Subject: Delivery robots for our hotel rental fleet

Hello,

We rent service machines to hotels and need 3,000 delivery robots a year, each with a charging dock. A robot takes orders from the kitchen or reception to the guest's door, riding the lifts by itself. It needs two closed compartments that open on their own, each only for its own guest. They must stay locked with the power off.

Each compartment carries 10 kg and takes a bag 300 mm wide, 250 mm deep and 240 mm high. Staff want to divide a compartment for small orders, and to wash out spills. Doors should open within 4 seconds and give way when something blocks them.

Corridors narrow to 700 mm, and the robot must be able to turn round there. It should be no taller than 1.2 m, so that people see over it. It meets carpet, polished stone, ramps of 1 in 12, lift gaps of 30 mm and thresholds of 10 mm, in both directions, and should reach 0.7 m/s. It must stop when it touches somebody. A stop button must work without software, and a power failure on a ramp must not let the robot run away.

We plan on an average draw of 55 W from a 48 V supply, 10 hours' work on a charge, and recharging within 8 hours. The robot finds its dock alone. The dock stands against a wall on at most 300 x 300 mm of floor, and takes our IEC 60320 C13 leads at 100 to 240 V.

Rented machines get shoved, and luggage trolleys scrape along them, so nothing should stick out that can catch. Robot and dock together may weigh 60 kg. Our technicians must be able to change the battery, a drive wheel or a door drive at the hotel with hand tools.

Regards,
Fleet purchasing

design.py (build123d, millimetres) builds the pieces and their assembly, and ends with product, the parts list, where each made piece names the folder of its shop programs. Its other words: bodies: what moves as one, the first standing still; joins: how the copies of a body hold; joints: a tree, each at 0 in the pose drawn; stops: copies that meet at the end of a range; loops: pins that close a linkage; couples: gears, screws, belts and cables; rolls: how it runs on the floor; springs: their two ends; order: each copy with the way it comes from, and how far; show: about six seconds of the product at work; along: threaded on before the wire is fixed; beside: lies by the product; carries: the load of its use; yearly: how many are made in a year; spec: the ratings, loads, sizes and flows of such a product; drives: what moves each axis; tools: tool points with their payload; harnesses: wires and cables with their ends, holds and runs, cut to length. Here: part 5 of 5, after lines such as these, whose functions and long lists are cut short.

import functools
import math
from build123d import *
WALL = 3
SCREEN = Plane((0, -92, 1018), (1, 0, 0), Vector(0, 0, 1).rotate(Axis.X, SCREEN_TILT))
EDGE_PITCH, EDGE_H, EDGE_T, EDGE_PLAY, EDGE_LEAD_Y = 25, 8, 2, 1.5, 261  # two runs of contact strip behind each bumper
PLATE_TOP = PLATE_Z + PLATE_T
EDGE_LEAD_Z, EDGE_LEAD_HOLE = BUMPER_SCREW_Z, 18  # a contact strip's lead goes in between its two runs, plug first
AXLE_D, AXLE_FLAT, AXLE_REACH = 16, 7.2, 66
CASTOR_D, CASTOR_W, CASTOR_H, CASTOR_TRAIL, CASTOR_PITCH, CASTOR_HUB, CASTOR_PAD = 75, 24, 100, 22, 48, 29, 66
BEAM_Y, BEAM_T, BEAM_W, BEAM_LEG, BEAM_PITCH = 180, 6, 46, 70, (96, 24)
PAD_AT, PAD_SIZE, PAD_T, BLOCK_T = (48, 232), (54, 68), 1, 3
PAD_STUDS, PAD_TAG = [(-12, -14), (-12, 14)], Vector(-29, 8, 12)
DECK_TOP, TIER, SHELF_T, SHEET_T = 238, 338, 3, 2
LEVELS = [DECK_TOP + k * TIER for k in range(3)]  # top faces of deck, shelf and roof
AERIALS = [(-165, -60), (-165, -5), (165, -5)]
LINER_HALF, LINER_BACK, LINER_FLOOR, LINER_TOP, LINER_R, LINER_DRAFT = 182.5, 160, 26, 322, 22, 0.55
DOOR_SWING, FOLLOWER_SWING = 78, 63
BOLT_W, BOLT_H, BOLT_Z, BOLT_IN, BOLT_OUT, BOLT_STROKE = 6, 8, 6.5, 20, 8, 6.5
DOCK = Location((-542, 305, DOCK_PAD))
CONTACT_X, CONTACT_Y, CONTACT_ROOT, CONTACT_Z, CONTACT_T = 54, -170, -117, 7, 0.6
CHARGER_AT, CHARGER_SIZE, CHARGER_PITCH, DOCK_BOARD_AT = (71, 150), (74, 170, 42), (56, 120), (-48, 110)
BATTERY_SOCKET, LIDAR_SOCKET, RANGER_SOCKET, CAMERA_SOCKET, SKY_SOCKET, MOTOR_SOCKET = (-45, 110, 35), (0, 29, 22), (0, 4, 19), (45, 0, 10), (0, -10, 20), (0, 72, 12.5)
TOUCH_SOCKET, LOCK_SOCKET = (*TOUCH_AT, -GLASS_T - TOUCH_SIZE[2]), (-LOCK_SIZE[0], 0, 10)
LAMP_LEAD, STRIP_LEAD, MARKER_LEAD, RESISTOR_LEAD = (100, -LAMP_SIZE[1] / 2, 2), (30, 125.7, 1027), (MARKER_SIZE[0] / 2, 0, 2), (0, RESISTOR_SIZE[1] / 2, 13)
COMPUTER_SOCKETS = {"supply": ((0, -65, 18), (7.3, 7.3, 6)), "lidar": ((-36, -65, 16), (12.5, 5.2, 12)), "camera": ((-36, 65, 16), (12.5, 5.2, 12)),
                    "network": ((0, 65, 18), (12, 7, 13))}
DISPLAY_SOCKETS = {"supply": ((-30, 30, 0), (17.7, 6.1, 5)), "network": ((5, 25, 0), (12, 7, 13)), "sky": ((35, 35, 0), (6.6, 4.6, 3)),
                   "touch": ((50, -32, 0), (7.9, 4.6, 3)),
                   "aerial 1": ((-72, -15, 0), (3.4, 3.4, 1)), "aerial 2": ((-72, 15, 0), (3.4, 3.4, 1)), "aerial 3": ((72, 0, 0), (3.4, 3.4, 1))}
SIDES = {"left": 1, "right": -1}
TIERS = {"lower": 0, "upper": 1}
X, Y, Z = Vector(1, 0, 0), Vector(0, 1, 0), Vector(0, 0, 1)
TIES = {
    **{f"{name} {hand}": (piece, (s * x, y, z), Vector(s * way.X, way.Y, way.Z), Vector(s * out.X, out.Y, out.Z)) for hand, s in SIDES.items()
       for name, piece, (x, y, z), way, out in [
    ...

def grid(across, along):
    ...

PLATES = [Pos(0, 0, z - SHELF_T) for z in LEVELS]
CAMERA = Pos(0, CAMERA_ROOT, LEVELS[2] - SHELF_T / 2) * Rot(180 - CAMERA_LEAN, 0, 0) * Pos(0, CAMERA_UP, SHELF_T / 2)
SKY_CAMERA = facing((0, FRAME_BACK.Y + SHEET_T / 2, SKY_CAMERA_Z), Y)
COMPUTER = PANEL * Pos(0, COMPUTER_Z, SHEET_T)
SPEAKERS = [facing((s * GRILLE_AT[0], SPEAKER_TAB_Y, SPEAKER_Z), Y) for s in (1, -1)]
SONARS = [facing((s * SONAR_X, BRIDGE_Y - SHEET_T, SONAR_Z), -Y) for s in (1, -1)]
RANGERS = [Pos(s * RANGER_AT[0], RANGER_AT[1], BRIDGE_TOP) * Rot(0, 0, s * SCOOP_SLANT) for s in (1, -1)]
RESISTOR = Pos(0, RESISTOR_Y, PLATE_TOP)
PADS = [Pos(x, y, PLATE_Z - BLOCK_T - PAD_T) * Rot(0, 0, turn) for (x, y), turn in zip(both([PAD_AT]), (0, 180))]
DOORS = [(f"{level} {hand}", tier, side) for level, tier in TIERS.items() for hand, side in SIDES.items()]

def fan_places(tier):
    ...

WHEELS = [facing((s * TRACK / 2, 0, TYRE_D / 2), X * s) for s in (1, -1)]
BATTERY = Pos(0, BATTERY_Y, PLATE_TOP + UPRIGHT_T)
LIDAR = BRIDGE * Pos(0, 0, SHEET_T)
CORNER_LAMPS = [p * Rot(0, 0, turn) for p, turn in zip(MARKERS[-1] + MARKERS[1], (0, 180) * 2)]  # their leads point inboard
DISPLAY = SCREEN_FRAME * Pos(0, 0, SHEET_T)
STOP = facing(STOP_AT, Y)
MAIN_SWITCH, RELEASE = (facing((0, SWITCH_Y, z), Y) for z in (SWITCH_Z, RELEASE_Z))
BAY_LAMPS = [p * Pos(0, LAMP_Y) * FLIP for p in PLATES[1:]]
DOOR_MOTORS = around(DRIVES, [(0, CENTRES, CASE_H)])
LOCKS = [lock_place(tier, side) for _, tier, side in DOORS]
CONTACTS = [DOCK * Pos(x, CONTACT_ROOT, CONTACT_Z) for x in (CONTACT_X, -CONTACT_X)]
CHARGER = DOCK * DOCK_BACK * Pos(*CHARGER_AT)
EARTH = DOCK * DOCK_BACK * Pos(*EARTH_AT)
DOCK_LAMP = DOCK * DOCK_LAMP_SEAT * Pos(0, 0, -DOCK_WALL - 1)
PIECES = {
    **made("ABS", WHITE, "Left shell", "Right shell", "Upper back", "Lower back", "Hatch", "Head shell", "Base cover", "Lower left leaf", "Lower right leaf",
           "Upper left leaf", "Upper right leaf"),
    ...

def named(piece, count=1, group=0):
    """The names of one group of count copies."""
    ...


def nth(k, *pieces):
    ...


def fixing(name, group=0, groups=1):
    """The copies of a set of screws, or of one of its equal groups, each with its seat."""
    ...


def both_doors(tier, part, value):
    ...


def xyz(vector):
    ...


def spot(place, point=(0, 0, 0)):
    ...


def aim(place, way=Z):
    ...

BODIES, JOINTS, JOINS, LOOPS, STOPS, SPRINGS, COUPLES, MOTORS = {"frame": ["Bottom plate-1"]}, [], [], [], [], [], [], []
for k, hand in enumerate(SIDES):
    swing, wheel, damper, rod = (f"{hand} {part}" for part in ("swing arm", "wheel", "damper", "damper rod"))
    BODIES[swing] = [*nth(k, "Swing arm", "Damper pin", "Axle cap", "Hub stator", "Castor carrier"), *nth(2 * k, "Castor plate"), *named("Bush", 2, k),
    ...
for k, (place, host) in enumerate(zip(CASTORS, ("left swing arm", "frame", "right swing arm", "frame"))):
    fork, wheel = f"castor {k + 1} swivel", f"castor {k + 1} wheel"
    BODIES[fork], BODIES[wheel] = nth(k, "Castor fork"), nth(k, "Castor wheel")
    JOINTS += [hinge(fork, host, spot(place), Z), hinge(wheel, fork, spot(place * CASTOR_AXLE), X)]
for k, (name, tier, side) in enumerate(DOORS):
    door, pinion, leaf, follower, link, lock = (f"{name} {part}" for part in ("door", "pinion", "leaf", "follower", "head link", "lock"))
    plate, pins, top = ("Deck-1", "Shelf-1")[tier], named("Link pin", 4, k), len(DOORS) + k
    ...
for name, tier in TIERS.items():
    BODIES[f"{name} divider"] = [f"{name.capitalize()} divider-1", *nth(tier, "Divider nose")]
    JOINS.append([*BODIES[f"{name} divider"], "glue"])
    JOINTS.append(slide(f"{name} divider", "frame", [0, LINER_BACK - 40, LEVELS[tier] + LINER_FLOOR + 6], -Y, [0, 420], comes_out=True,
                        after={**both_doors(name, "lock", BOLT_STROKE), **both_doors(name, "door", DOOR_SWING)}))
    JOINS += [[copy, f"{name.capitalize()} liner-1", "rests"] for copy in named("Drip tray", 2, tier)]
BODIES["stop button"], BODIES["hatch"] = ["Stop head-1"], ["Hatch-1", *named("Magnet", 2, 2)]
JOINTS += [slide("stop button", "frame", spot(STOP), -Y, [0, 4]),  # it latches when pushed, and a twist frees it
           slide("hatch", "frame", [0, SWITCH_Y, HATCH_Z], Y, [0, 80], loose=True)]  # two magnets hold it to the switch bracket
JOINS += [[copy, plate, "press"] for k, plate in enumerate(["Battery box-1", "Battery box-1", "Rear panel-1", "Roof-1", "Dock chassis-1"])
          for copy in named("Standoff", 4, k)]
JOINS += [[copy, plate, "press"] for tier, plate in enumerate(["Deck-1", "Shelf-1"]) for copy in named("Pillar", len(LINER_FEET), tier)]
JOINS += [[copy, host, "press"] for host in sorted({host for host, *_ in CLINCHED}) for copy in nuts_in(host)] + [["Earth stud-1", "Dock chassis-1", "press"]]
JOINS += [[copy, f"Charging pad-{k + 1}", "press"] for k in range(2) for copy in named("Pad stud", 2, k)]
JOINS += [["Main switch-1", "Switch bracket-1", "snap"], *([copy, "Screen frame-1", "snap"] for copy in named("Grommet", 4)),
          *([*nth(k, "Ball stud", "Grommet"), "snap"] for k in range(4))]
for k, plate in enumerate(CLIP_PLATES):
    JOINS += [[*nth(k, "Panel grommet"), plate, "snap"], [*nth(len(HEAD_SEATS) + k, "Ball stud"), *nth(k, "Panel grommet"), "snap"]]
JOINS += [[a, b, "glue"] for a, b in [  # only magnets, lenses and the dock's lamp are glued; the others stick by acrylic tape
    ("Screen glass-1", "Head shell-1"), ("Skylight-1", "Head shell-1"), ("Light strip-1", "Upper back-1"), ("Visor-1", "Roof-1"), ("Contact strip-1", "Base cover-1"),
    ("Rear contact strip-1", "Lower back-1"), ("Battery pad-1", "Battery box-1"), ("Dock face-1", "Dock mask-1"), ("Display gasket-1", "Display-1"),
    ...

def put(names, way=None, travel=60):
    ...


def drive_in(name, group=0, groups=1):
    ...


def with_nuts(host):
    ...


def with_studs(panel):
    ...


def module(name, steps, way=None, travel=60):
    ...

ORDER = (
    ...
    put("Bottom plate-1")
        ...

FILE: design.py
    + module("head frame", with_nuts("Roof-1") + put(named("Standoff", 4, 3), -Z, 20) + put("Bay lamp-2", -Z)
             + put("Depth camera-1", aim(CAMERA)) + drive_in("depth camera") + put("Visor-1", -Y) + put(named("Speaker", 2), Y) + drive_in("speaker")
             + put(["Head board-1", *named("Aerial", 3)], Z) + drive_in("Head board")
             + module("screen", with_nuts("Screen frame-1") + put("Ceiling camera-1", Y) + drive_in("sky camera")
                      + put(["Display-1", *named("Grommet", 4)], SCREEN.z_dir) + drive_in("display") + put("Display gasket-1", SCREEN.z_dir), Z)
             + drive_in("screen frame"), Z, 140)
    + drive_in("roof")
    + module("base front", put("Base cover-1") + put(["Contact strip-1", *named("Low window", 2)], -Y) + put(named("Corner lamp", 2), Y), -Y, 340) + drive_in("base cover")
    + module("left side", with_studs("Left shell-1"), X, 80) + module("right side", with_studs("Right shell-1"), -X, 80) + drive_in("side shell")
    + module("neck", with_studs("Upper back-1") + put(["Stop body-1", "Stop head-1"], Y) + put("Stop nut-1", -Y), Y, 200) + drive_in("upper back") + put("Light strip-1", Y, 160)
    + module("crown", put("Head shell-1") + put(["Skylight-1", "Screen glass-1"], SCREEN.z_dir) + put(named("Ball stud", 4), -SCREEN.z_dir), SCREEN.z_dir)
    + put("Battery-1", Y, 360) + put("Battery stop-1", Y, 140) + drive_in("battery stop")
    + module("back cover", put("Lower back-1") + put("Rear contact strip-1", Y), Y, 100) + drive_in("lower back")
    + module("service hatch", put("Hatch-1") + put(named("Magnet", 2, 2), -Y), Y)
    + [step for k, (end, way) in enumerate((("Front", -Y), ("Rear", Y)))
       for step in module(f"{end.lower()} guard", put(f"{end} bumper-1") + put([f"{end} {hand} lens-1" for hand in SIDES], Z)
                          + put(named("Shoulder screw", 2, k), way) + put(named("Bumper spring", 2, k), -way), way, 160)]
    + put("Left skirt-1", X) + put("Right skirt-1", -X) + drive_in("skirts") + drive_in("bumper ends")
    + module("dock", put("Dock chassis-1") + put([*named("Standoff", 4, 4), "Earth stud-1"], Y) + put(["Charger-1", "Dock board-1"], -Y) + drive_in("charger")
             + drive_in("Dock board") + put("Earth nut-1", -Y, 12) + put(named("Dock foot", 4), -Z)
             + module("dock hood", put("Dock housing-1") + put(named("Dock contact", 2), -Z, 30) + put("Dock lamp-1", aim(DOCK_LAMP, -Z), 30) + drive_in("contact")
                      + put(["Dock mask-1", *named("Dock reflector", 4)], -Y) + put("Dock face-1", -Y), Z, 290) + drive_in("dock"), -X)
)


# ================================================================ wiring
# Nets from pin 1 on. A star stands for the wheel, side or door that the plug serves.
PINOUTS = {
    "pack": "GND PACK+", "charge": "GND CHARGE+", "drive": "GND +48V",
    "link": "GND CANH CANL RELEASE STOP_A STOP_B CHARGE_SENSE BUMPER_REAR",
    "trunk": "+24V +12V_TOP +12V_TOP GND GND CANH CANL STOP_A STOP_B",
    "head": "+24V +12V_TOP +5V GND GND STOP_A STOP_B STRIP-",
    "computer": "+12V_PC GND CANH CANL", "switches": "POWER_ON GND RELEASE GND", "stop": "+24V STOP_A +24V STOP_B",
    "phases": "U* V* W*", "brake": "BRIDGES DUMP", "feedback": "+5V GND HALL_U* HALL_V* HALL_W* ENC_A* ENC_B*",
    "sensors": "+5V GND TRIG* ECHO* +5V GND TX* RX* +12V LAMP*-", "bumper": "BUMPER* GND", "base": "BUMPER_FRONT GND +12V LAMP_L- +12V LAMP_R-",
    "door": "MOTOR_A* MOTOR_B* +3V3 GND ENC_A* ENC_B* +3V3 GND END_A* END_B* +24V_LOCK LOCK*- +12V_TOP FAN-",
    "ends": "+3V3 GND END_A END_B +24V_LOCK LOCK-", "lock": "+24V_LOCK LOCK-", "lamp": "+12V_TOP LAMP*-",
    "display": "+12V_TOP GND AUDIO_L AUDIO_R GND SOUND_ON", "speaker": "SPK*+ SPK*-", "strip": "+12V_TOP STRIP-",
    "charger": "+54V DOCK_GND", "contacts": "CONTACT+ CONTACT-", "dock lamp": "LED+ DOCK_GND",
}


def nets(plug, tag=""):
    return PINOUTS[plug].replace("*", f"_{tag}").split()


def header(board, number, copy=1, **more):
    return {"board": f"{board} board-{copy}", "ref": f"J{number}", **more}


def outlet(copy, by, place, point, way, row=X, **more):
    return {"on": copy, "by": by, "at": spot(place, point), "out": aim(place, way), "row": aim(place, row), **more}


def strands(names, size, amps, to="b", first=1, start="a"):
    """Wires from consecutive pins of one end to the pins of another."""
    colours = ["black" if "GND" in net or net[-1] == "-" else "red" if "+" in net else ("yellow", "green", "blue", "white", "orange")[k % 5]
               for k, net in enumerate(names)]
    return [[net, f"{start}.{first + k}", f"{to}.{k + 1}", f"{size} {colours[k]}", amps] for k, net in enumerate(names)]


def ready_made(kind, d, amps):
    return [{"kind": kind, "d": d, "from": "a", "to": "b", "amps": amps}]


def harness(name, after, ends, runs, across=4, side=1, taped=(), **content):
    """Runs are written for the left side. Ties hold a bundle so many mm across."""
    holds, hand = dict(taped), "left" if side > 0 else "right"
    runs = [run if isinstance(run, dict) else {"via": run} for run in runs]
    for run in runs:
        run["via"] = [[side * step[0], *step[1:]] if isinstance(step, tuple) else step for step in run["via"]]
        for step in run["via"]:
            if isinstance(step, str) and step not in ends and step not in holds:
                piece, at, way, out = TIES.get(step) or TIES[f"{step} {hand}"]
                holds[step] = {"tie": f"{piece}-1", "at": xyz(Vector(at) + out * across / 2), "along": xyz(way)}
    return {"name": name, "after": after, "ends": ends, "holds": holds, "runs": runs, **content}


def covered(cover, *via):
    return {"via": via, "cover": cover}


def on_computer(name, by):
    point = COMPUTER_SOCKETS[name][0]
    return outlet("Computer-1", by, COMPUTER, point, Y * math.copysign(1, point[1]))


def on_display(name, by, **more):
    return outlet("Display-1", by, DISPLAY, DISPLAY_SOCKETS[name][0], -Z, **more)


def lamp_lead(k, **more):
    return outlet(f"Corner lamp-{k + 1}", "lead", CORNER_LAMPS[k], MARKER_LEAD, X, Y, **more)


def tape(copy, at, along):
    return {"by": "tape", "on": copy, "at": xyz(at), "along": xyz(along)}


# Rails. Pack, 48 V, fused 10 A, through two 80 V MOSFETs that the main switch turns on softly: both wheel bridges, 7 A at the most together.
# From it, on the power board: 24 V, fused 3 A, for door motors, locks, door logic and stop loop; 12 V, 5 A, fused 3 A for the computer and 3 A for display, fans and lamps.
# Drive and door boards make their own 5 V and 3.3 V. The dock's charger gives 54.6 V, 3 A through pads, a diode and a 5 A fuse.
# Hub motors, their Hall sensors and encoders: drive board, "Wheel". Ultrasonic pairs, rangers and rear corner lamps: drive board, "Sensors".
# Front contact strip and corner lamps: drive board, "Bumper". Rear contact strip: "Rear bumper", by way of the power board.
# Touch panel: display, "Touch". Lidar and depth camera: computer, by USB.
# Door motors, their encoders, end switches and fans: door board, "Door". Locks, fused 1 A: door board, "Door" and "Lock". Bay lamps and light strip: door board.
# Each contact of the stop button opens one of two MOSFETs in series before the wheel bridges, and the second also one before the door bridges.
# The drive controller reads both contacts and the point between the two, and must arm them again after a stop.
# While either is open, or the robot is off, the resistor on the bottom plate lies across the wheel bridges, "Brake", and brakes the wheels with their own current:
# 9 A at the most, from full speed. The release button latches, and frees the wheels for pushing. Until it is pressed again, the bridges cannot be armed.
HARNESSES = [
    harness("Pack", "Battery stop-1", {"a": header("Power", 1), "b": outlet("Battery-1", "XT60", BATTERY, BATTERY_SOCKET, Y)},
            [["a", 85, (-45, 143, 202), "pack", 110, (-45, 182, 100), "b"]], 8, wires=strands(nets("pack"), "AWG14 silicone", 10)),
    harness("Charge", "@battery lid", {"a": header("Power", 2), **{end: outlet(f"Charging pad-{k + 1}", "solder", PADS[k], PAD_TAG + Vector(s * PAD_T / 2, 0, -1.5), X * s, Y)
                                                                  for k, (end, s) in enumerate(zip("bc", (1, -1)))}},
            [["a", 100, (62, 132, 185), "charge", 65, (80, 148, 104), "beam", 125, (84, 218, 75), "tail plate"], ["tail plate", 40, "b"], ["tail plate", 80, "c"]],
            taped={"beam": tape("Castor beam-1", (82, BEAM_Y, CASTOR_H + BEAM_T + 2.4), Y), "tail plate": tape("Bottom plate-1", (56, 228, PLATE_TOP + 2.2), X)},
            wires=strands(["GND"], "AWG18 silicone", 3, "c") + strands(["CHARGE+"], "AWG18 silicone", 3, "b", 2)),
    harness("Drive supply", "@battery lid", {"a": header("Power", 3), "b": header("Drive", 1)}, [["a", 65, (-42, 46, 195), "b"]],
            wires=strands(nets("drive"), "AWG16 silicone", 10)),
    harness("Drive link", "@battery lid", {"a": header("Power", 4), "b": header("Drive", 2)}, [["a", 55, (30, 47, 180), "b"]], wires=strands(nets("link"), "AWG24", 0.1)),

    harness("Brake", "@battery lid", {"a": header("Drive", 10), "b": outlet("Brake resistor-1", "lead", RESISTOR, RESISTOR_LEAD, Y, pitch=8)},
            [["a", 190, (36, -10, 184), (-10, -72, 172), "brake", 110, (-8, -98, 60), "b"]], 4, wires=strands(nets("brake"), "AWG18 silicone", 5.5)),
    harness("Trunk", "@electrics", {"a": header("Power", 5), "b": header("Door", 1)},
            [covered("braid", "a", 145, (-24, 198, 235), "trunk low", 330, (-60, 192, 385), (-60, 192, 520), "trunk high", 125, (-23, 222, 645), "b")], 6,
            wires=strands(nets("trunk"), "AWG22", 1.5)),
    harness("Computer supply", "@electrics", {"a": header("Power", 6), "b": on_computer("supply", "Micro-Fit 2x2")},
            [covered("twisted", "a", 140, (2, 196, 235), "supply", 120, "b")], wires=strands(nets("computer"), "AWG22", 1.3)),
    harness("Switches", "@electrics", {"a": header("Power", 7), "b": outlet("Main switch-1", "spade 4.8", MAIN_SWITCH, (0, 0, -20), -Z, pitch=7),
                                       "c": outlet("Release button-1", "lead", RELEASE, (0, 0, -16), -Z, pitch=3)},
            [["a", 160, (30, 216, 235), "switches", 90, (12, 198, 308), "b"], ["switches", 115, (18, 212, 340), "c"]],
            wires=strands(nets("switches")[:2], "AWG22", 0.1) + strands(nets("switches")[2:], "AWG22", 0.1, "c", 3)),
    harness("Lidar", "@electrics", {"a": outlet("Lidar-1", "USB-C", LIDAR, LIDAR_SOCKET, Y), "b": on_computer("lidar", "USB-A")},
            [["a", 130, "lidar front", 145, "lidar back", 145, (12, 185, 222), (18, 203, 250), "lidar", 85, "b"]],
            taped={name: tape("Deck-1", (0, y, DECK_TOP - SHELF_T - 2), Y) for name, y in (("lidar front", -10), ("lidar back", 130))},  # the deck has no slot over the boards
            cables=ready_made("USB cable", 3.5, 0.4)),
    harness("Depth camera", "@head frame", {"a": on_computer("camera", "USB-A"), "b": outlet("Depth camera-1", "USB-C", CAMERA, CAMERA_SOCKET, X, Z)},
            [["a", 75, "camera low", 300, (26, 212, 690), (28, 208, 790), "camera high", 150, (55, 115, 922), (68, 85, 926), "roof", 145, "camera front", 110,
              (86, -165, 932), "b"]], cables=ready_made("USB cable", 3.5, 0.4)),
    harness("Network", "@head frame", {"a": on_computer("network", "RJ45"), "b": on_display("network", "RJ45")},
            [["a", 75, "network low", 295, (0, 212, 690), (0, 208, 790), "network high", 260, (0, 85, 942), (4, -5, 955), "b"]], cables=ready_made("Cat6", 3.8, 0.1)),
    harness("Head trunk", "@head frame", {"a": header("Door", 2), "b": header("Head", 1)},
            [covered("braid", "a", 155, (-40, 220, 780), "head trunk", 130, (-37, 106, 952), "b")], 6, wires=strands(nets("head"), "AWG22", 1.5)),
    harness("Display supply", "@head frame", {"a": header("Head", 3), "b": on_display("supply", "JST XH 6")}, [covered("braid", "a", 140, (-30, 0, 965), "b")],
            wires=strands(nets("display"), "AWG22", 1)),
    harness("Ceiling camera", "@screen", {"a": outlet("Ceiling camera-1", "JST GH 4", SKY_CAMERA, SKY_SOCKET, -Y), "b": on_display("sky", "JST GH 4")},
            [covered("twisted", "a", 125, (16, 0, 992), "b")], wires=strands(["+5V_USB", "USB_N", "USB_P", "GND"], "AWG28", 0.2)),
    harness("Touch", "@neck", {"a": on_display("touch", "JST GH 5"), "b": outlet("Screen glass-1", "JST GH 5", SCREEN.location, TOUCH_SOCKET, -Z)},
            [covered("twisted", "a", 190, (100, -95, 940), (150, -95, 955), "b")], wires=strands(["+5V_TOUCH", "TOUCH_N", "TOUCH_P", "GND"], "AWG28", 0.06)),
    harness("Stop", "@neck", {"a": header("Head", 2),
                              "b": outlet("Stop body-1", "solder", STOP, (0, 0, -34), -Z, pins={str(k): spot(STOP, (*p, -34)) for k, p in enumerate(grid(7, 8), 1)})},
            [["a", 85, (-15, 60, 975), "b"]], wires=strands(nets("stop"), "AWG22", 1.2)),
    harness("Light strip", "Light strip-1", {"a": header("Head", 6), "b": outlet("Light strip-1", "lead", Location(), STRIP_LEAD, -Y)},
            [["a", 120, (30, 100, 1010), "b"]], wires=strands(nets("strip"), "AWG24", 0.35)),
    harness("Bumper", "@base front", {"a": header("Drive", 9), "b": outlet("Contact strip-1", "lead", Location(), (0, -EDGE_LEAD_Y, EDGE_LEAD_Z), Y),
                                      "c": lamp_lead(0), "d": lamp_lead(1)},
            [["a", 115, (12, -85, 170), "bumper top", 120, (10, -208, 135), "bumper", 100, (0, -214, 62), "b"],
             *(["bumper", 150, (s * 25, -212, 80), (s * 55, -235, 74), f"cover {end}", 50, end] for end, s in zip("cd", (1, -1)))], 3,
            taped={f"cover {end}": tape("Base cover-1", (s * 100, -257.1, 70), X.rotate(Axis.Z, s * 12)) for end, s in zip("cd", (1, -1))},
            wires=[wire for k, end in enumerate("bcd") for wire in strands(nets("base")[2 * k:2 * k + 2], "AWG26", 0.03, end, 2 * k + 1)]),
    harness("Rear bumper", "Battery stop-1", {"a": header("Power", 8), "b": outlet("Rear contact strip-1", "lead", Location(), (0, EDGE_LEAD_Y, EDGE_LEAD_Z), -Y)},
            [["a", 80, (-67, 125, 172), "rear bumper", 65, (-80, 148, 104), "beam", 170, (-70, 218, 88), (-5, 228, 56), "b"]], 2,
            taped={"beam": tape("Castor beam-1", (-82, BEAM_Y, CASTOR_H + BEAM_T + 1.2), Y)}, wires=strands(nets("bumper", "REAR"), "AWG26", 0.01)),
    harness("Lower lamp", "Bay lamp-1", {"a": header("Door", 7, after="@electrics", keyed="by a label"), "b": outlet("Bay lamp-1", "lead", BAY_LAMPS[0], LAMP_LEAD, -Y)},
            [["a", 255, (80, 226, 700), (82, 205, 580), (95, 190, 560), "lamp low", 110, "plate", 82, "b"]], 2,
            taped={"plate": tape("Shelf-1", spot(PLATES[1], (LAMP_LEAD[0], 30, -1.4)), Y)}, wires=strands(nets("lamp", "LOW"), "AWG24", 0.2)),
    harness("Upper lamp", "Bay lamp-2", {"a": header("Door", 8, after="@head frame", keyed="by a label"), "b": outlet("Bay lamp-2", "lead", BAY_LAMPS[1], LAMP_LEAD, -Y)},
            [["a", 260, (60, 215, 775), (75, 185, 835), (95, 115, 895), "plate", 112, "b"]],
            taped={"plate": tape("Roof-1", spot(PLATES[2], (LAMP_LEAD[0], 60, -1.4)), Y)}, wires=strands(nets("lamp", "HIGH"), "AWG24", 0.2)),
    harness("Charger", "Dock board-1", {"a": header("Dock", 1), "b": outlet("Charger-1", "lead", CHARGER, (0, -CHARGER_SIZE[1] / 2, 20), -Y)},
            [["a", 190, spot(DOCK, (-40, -50, 60)), spot(DOCK, (45, -35, 42)), "b"]], wires=strands(nets("charger"), "AWG20", 3)),
    harness("Earth", "Charger-1", {"a": outlet("Charger-1", "lead", CHARGER, (22, -CHARGER_SIZE[1] / 2, 10), -Y),
                                   "b": outlet("Earth stud-1", "ring M4", EARTH, (0, 0, 0), X, Z)},
            [["a", 60, "b"]], wires=[["PE", "a.1", "b.1", "0.75 mm2 green-yellow"]]),
    harness("Dock contacts", "@dock hood", {"a": header("Dock", 2),
                                            **{end: outlet(f"Dock contact-{k + 1}", "solder", CONTACTS[k], (0, 18, CONTACT_T / 2), Y) for k, end in enumerate("bc")}},
            [["a", 135, spot(DOCK, (-50, -45, 30)), "c"], ["a", 125, spot(DOCK, (-35, -50, 35)), "dock floor", 80, "b"]], 2,
            wires=strands(["CONTACT+"], "AWG22", 3) + strands(["CONTACT-"], "AWG22", 3, "c", 2)),
    harness("Dock lamp", "@dock hood", {"a": header("Dock", 3), "b": outlet("Dock lamp-1", "solder", DOCK_LAMP, (0, 0, -4), -Z, pitch=2.5)},
            [["a", 110, spot(DOCK, (-25, -35, 150)), "dock back", 115, "b"]], 2, wires=strands(nets("dock lamp"), "AWG26", 0.01)),
]
for k, (hand, side) in enumerate(SIDES.items()):
    tag = hand[0].upper()
    senses = nets("sensors", tag)
    HARNESSES += [
        harness(f"Wheel {hand}", f"@{hand} wheel module",
                {"a": outlet(f"Hub stator-{k + 1}", "lead", WHEELS[k], (0, 0, -AXLE_REACH), -Z), "b": header("Drive", 3 + k), "c": header("Drive", 5 + k)},
                [covered("sleeve", "a", 145, (95, 25, 82), (88, 70, 105), "motor"), ["motor", 130, (84, -10, 160), (72, -15, 188), "b"],
                 ["motor", 95, (80, 12, 155), (70, 7, 176), "c"]], 7, side,
                wires=strands(nets("phases", tag), "AWG18 silicone", 7) + strands(nets("feedback", tag), "AWG26 flex", 0.05, "c", 4)),
        harness(f"Sensors {hand}", "@front sensors",
                {"a": header("Drive", 7 + k), "b": outlet(f"Ultrasonic pair-{k + 1}", "JST PH 4", SONARS[k], (0, 0, 0), -Z, keyed="by the branch's length"),
                 "c": outlet(f"Line ranger-{k + 1}", "JST PH 4", RANGERS[k], RANGER_SOCKET, Y, keyed="by the branch's length"),
                 "d": lamp_lead(k + 2, after=f"Corner lamp-{k + 3}")},
                [["a", 95, (72, -52, 178), "sensors"], covered("tape", "sensors", 130, (78, -85, 100), "bridge top", 105, (44, -200, 134), "bridge"),
                 ["bridge", 70, (98, -206, 135), "b"], ["bridge", 140, (94, -202, 150), (55, -195, 172), "c"],
                 ["sensors", 95, "flank", 108, "tail", 95, (78, 125, 92), (88, 150, 110), "beam", 100, (100, 232, 88), "d"]], 4, side,
                {"beam": tape("Castor beam-1", (side * 96, BEAM_Y, CASTOR_H + BEAM_T + 1.2), Y)},
                wires=[wire for end, a, b in (("b", 0, 4), ("c", 4, 8), ("d", 8, 10)) for wire in strands(senses[a:b], "AWG26", 0.1, end, a + 1)]),
        harness(f"Speaker {hand}", "Head board-1", {"a": header("Head", 4 + k), "b": outlet(f"Speaker-{k + 1}", "lead", SPEAKERS[k], (0, 0, -17), -Z)},
                [covered("twisted", "a", 85, (75, 62, 952), "b")], side=side, wires=strands(nets("speaker", tag), "AWG24", 0.8))]
for k, (name, tier, side) in enumerate(DOORS):
    level_name, pins = name.split()[0], nets("door", k + 1)
    down = ([["a", 165, (95, 215, 670), (100, 188, 600), "upper back"], ["a", 110, (105, 212, 698), "d"]] if tier else
            [["a", 75, (64, 216, 658), "edge high", 135, "edge middle", 150, "edge low", 150, (88, 184, 255), "lower back"], ["edge middle", 115, (105, 188, 445), "d"]])
    HARNESSES.append(harness(
        f"Door {name}", "@electrics",
        {"a": header("Door", 3 + k, keyed="by the harness's length and a label"), "b": outlet(f"Door motor-{k + 1}", "JST PH 6", DOOR_MOTORS[k], MOTOR_SOCKET, Y),
         "c": header("End switch", 1, k + 1),
         "d": outlet(f"Fan-{k + 1}", "lead", fan_places(tier)[k % 2], (0, -20, 5), -Y)},
        down + [covered("tape", f"{level_name} back", 100, (160, 155, LEVELS[tier] + 5), f"{level_name} side"),
                [f"{level_name} side", 130, (206, 55, LEVELS[tier] + 16), "b"], [f"{level_name} side", 150, (170, 48, LEVELS[tier] + 17), "c"]], 5, side,
        wires=strands(pins[:6], "AWG26", 0.4) + strands([a if a == b else f"{a}>{b}" for a, b in zip(pins[6:12], nets("ends"))], "AWG26", 0.2, "c", 7)
        + strands(pins[12:], "AWG24", 0.1, "d", 13)))
    HARNESSES.append(harness(f"Lock {name}", f"End switch board-{k + 1}",
                             {"a": header("End switch", 2, k + 1), "b": outlet(f"Lock body-{k + 1}", "JST PH 2", LOCKS[k], LOCK_SOCKET, -X, Y)},
                             [["a", 70, (135, -74, LEVELS[tier] + 14), "b"]], side=side, wires=strands(nets("lock"), "AWG26", 0.2)))
for k, (x, y) in enumerate(AERIALS, 1):
    side = math.copysign(1, x)
    HARNESSES.append(harness(f"Aerial {k}", "@screen",
                             {"a": outlet(f"Aerial-{k}", "lead", Pos(x, y, LEVELS[2]), (-5 * side, 0, 22), X * -side, Y),
                              "b": on_display(f"aerial {k}", "U.FL", row=Y, exit=[side, 0, 0])},
                             [["a", 145, (135, y - 25, 955), "b"]], side=side, cables=ready_made("coax", 1.13, 0.01)))


def serve(tier):
    """A bay is unlocked, opened, shut and locked again."""
    return [{"move": both_doors(tier, part, value), "seconds": seconds}
            for part, value, seconds in (("lock", BOLT_STROKE, 0.2), ("door", DOOR_SWING, 2.2), ("door", 0, 2.2), ("lock", 0, 0.2))]


DOCK_COPIES = [*nth(0, "Dock chassis", "Dock housing", "Dock face", "Dock mask", "Dock lamp", "Dock board", "Charger", "Earth stud", "Earth nut"), *named("Dock contact", 2),
               *named("Dock foot", 4), *named("Dock reflector", 4), *named("Standoff", 4, 4),
               *(copy for name in ("dock", "contact", "Dock board", "charger") for copy in fixing(name))]

product = {
    "name": "Hotel delivery robot with charging dock",
    "yearly": 3000,
    "pieces": PIECES,
    "bodies": BODIES,
    "joins": JOINS,
    "joints": JOINTS,
    "stops": STOPS,
    "loops": LOOPS,
    "couples": COUPLES,
    "springs": SPRINGS,
    "drives": MOTORS,
    "tools": [{"on": f"{name.capitalize()} liner-1", "at": [0, -40, LEVELS[tier] + LINER_FLOOR + WALL], "payload_kg": 10} for name, tier in TIERS.items()],
    "carries": [{"on": [f"{name.capitalize()} liner-1"], "newtons": 100} for name in TIERS],
    "rolls": {"along": [0, -1, 0], "wheels": [["left wheel", "Tyre-1"], ["right wheel", "Tyre-2"], *([f"castor {k} wheel", f"Castor wheel-{k}"] for k in range(1, 5))]},
    "beside": DOCK_COPIES,  # the dock is a unit of its own; in use it stays at its wall while the robot rolls
    "harnesses": HARNESSES,
    "order": ORDER,
    "show": [{"move": {"roll": 600}, "seconds": 1.5}, *serve("upper"), *serve("lower"), {"move": {"roll": 0}, "seconds": 1.5}],
    "spec": {"size": [None, None, 1081], "grams": 55000, "volts": 48, "watts": 55, "run_hours": 10},
}
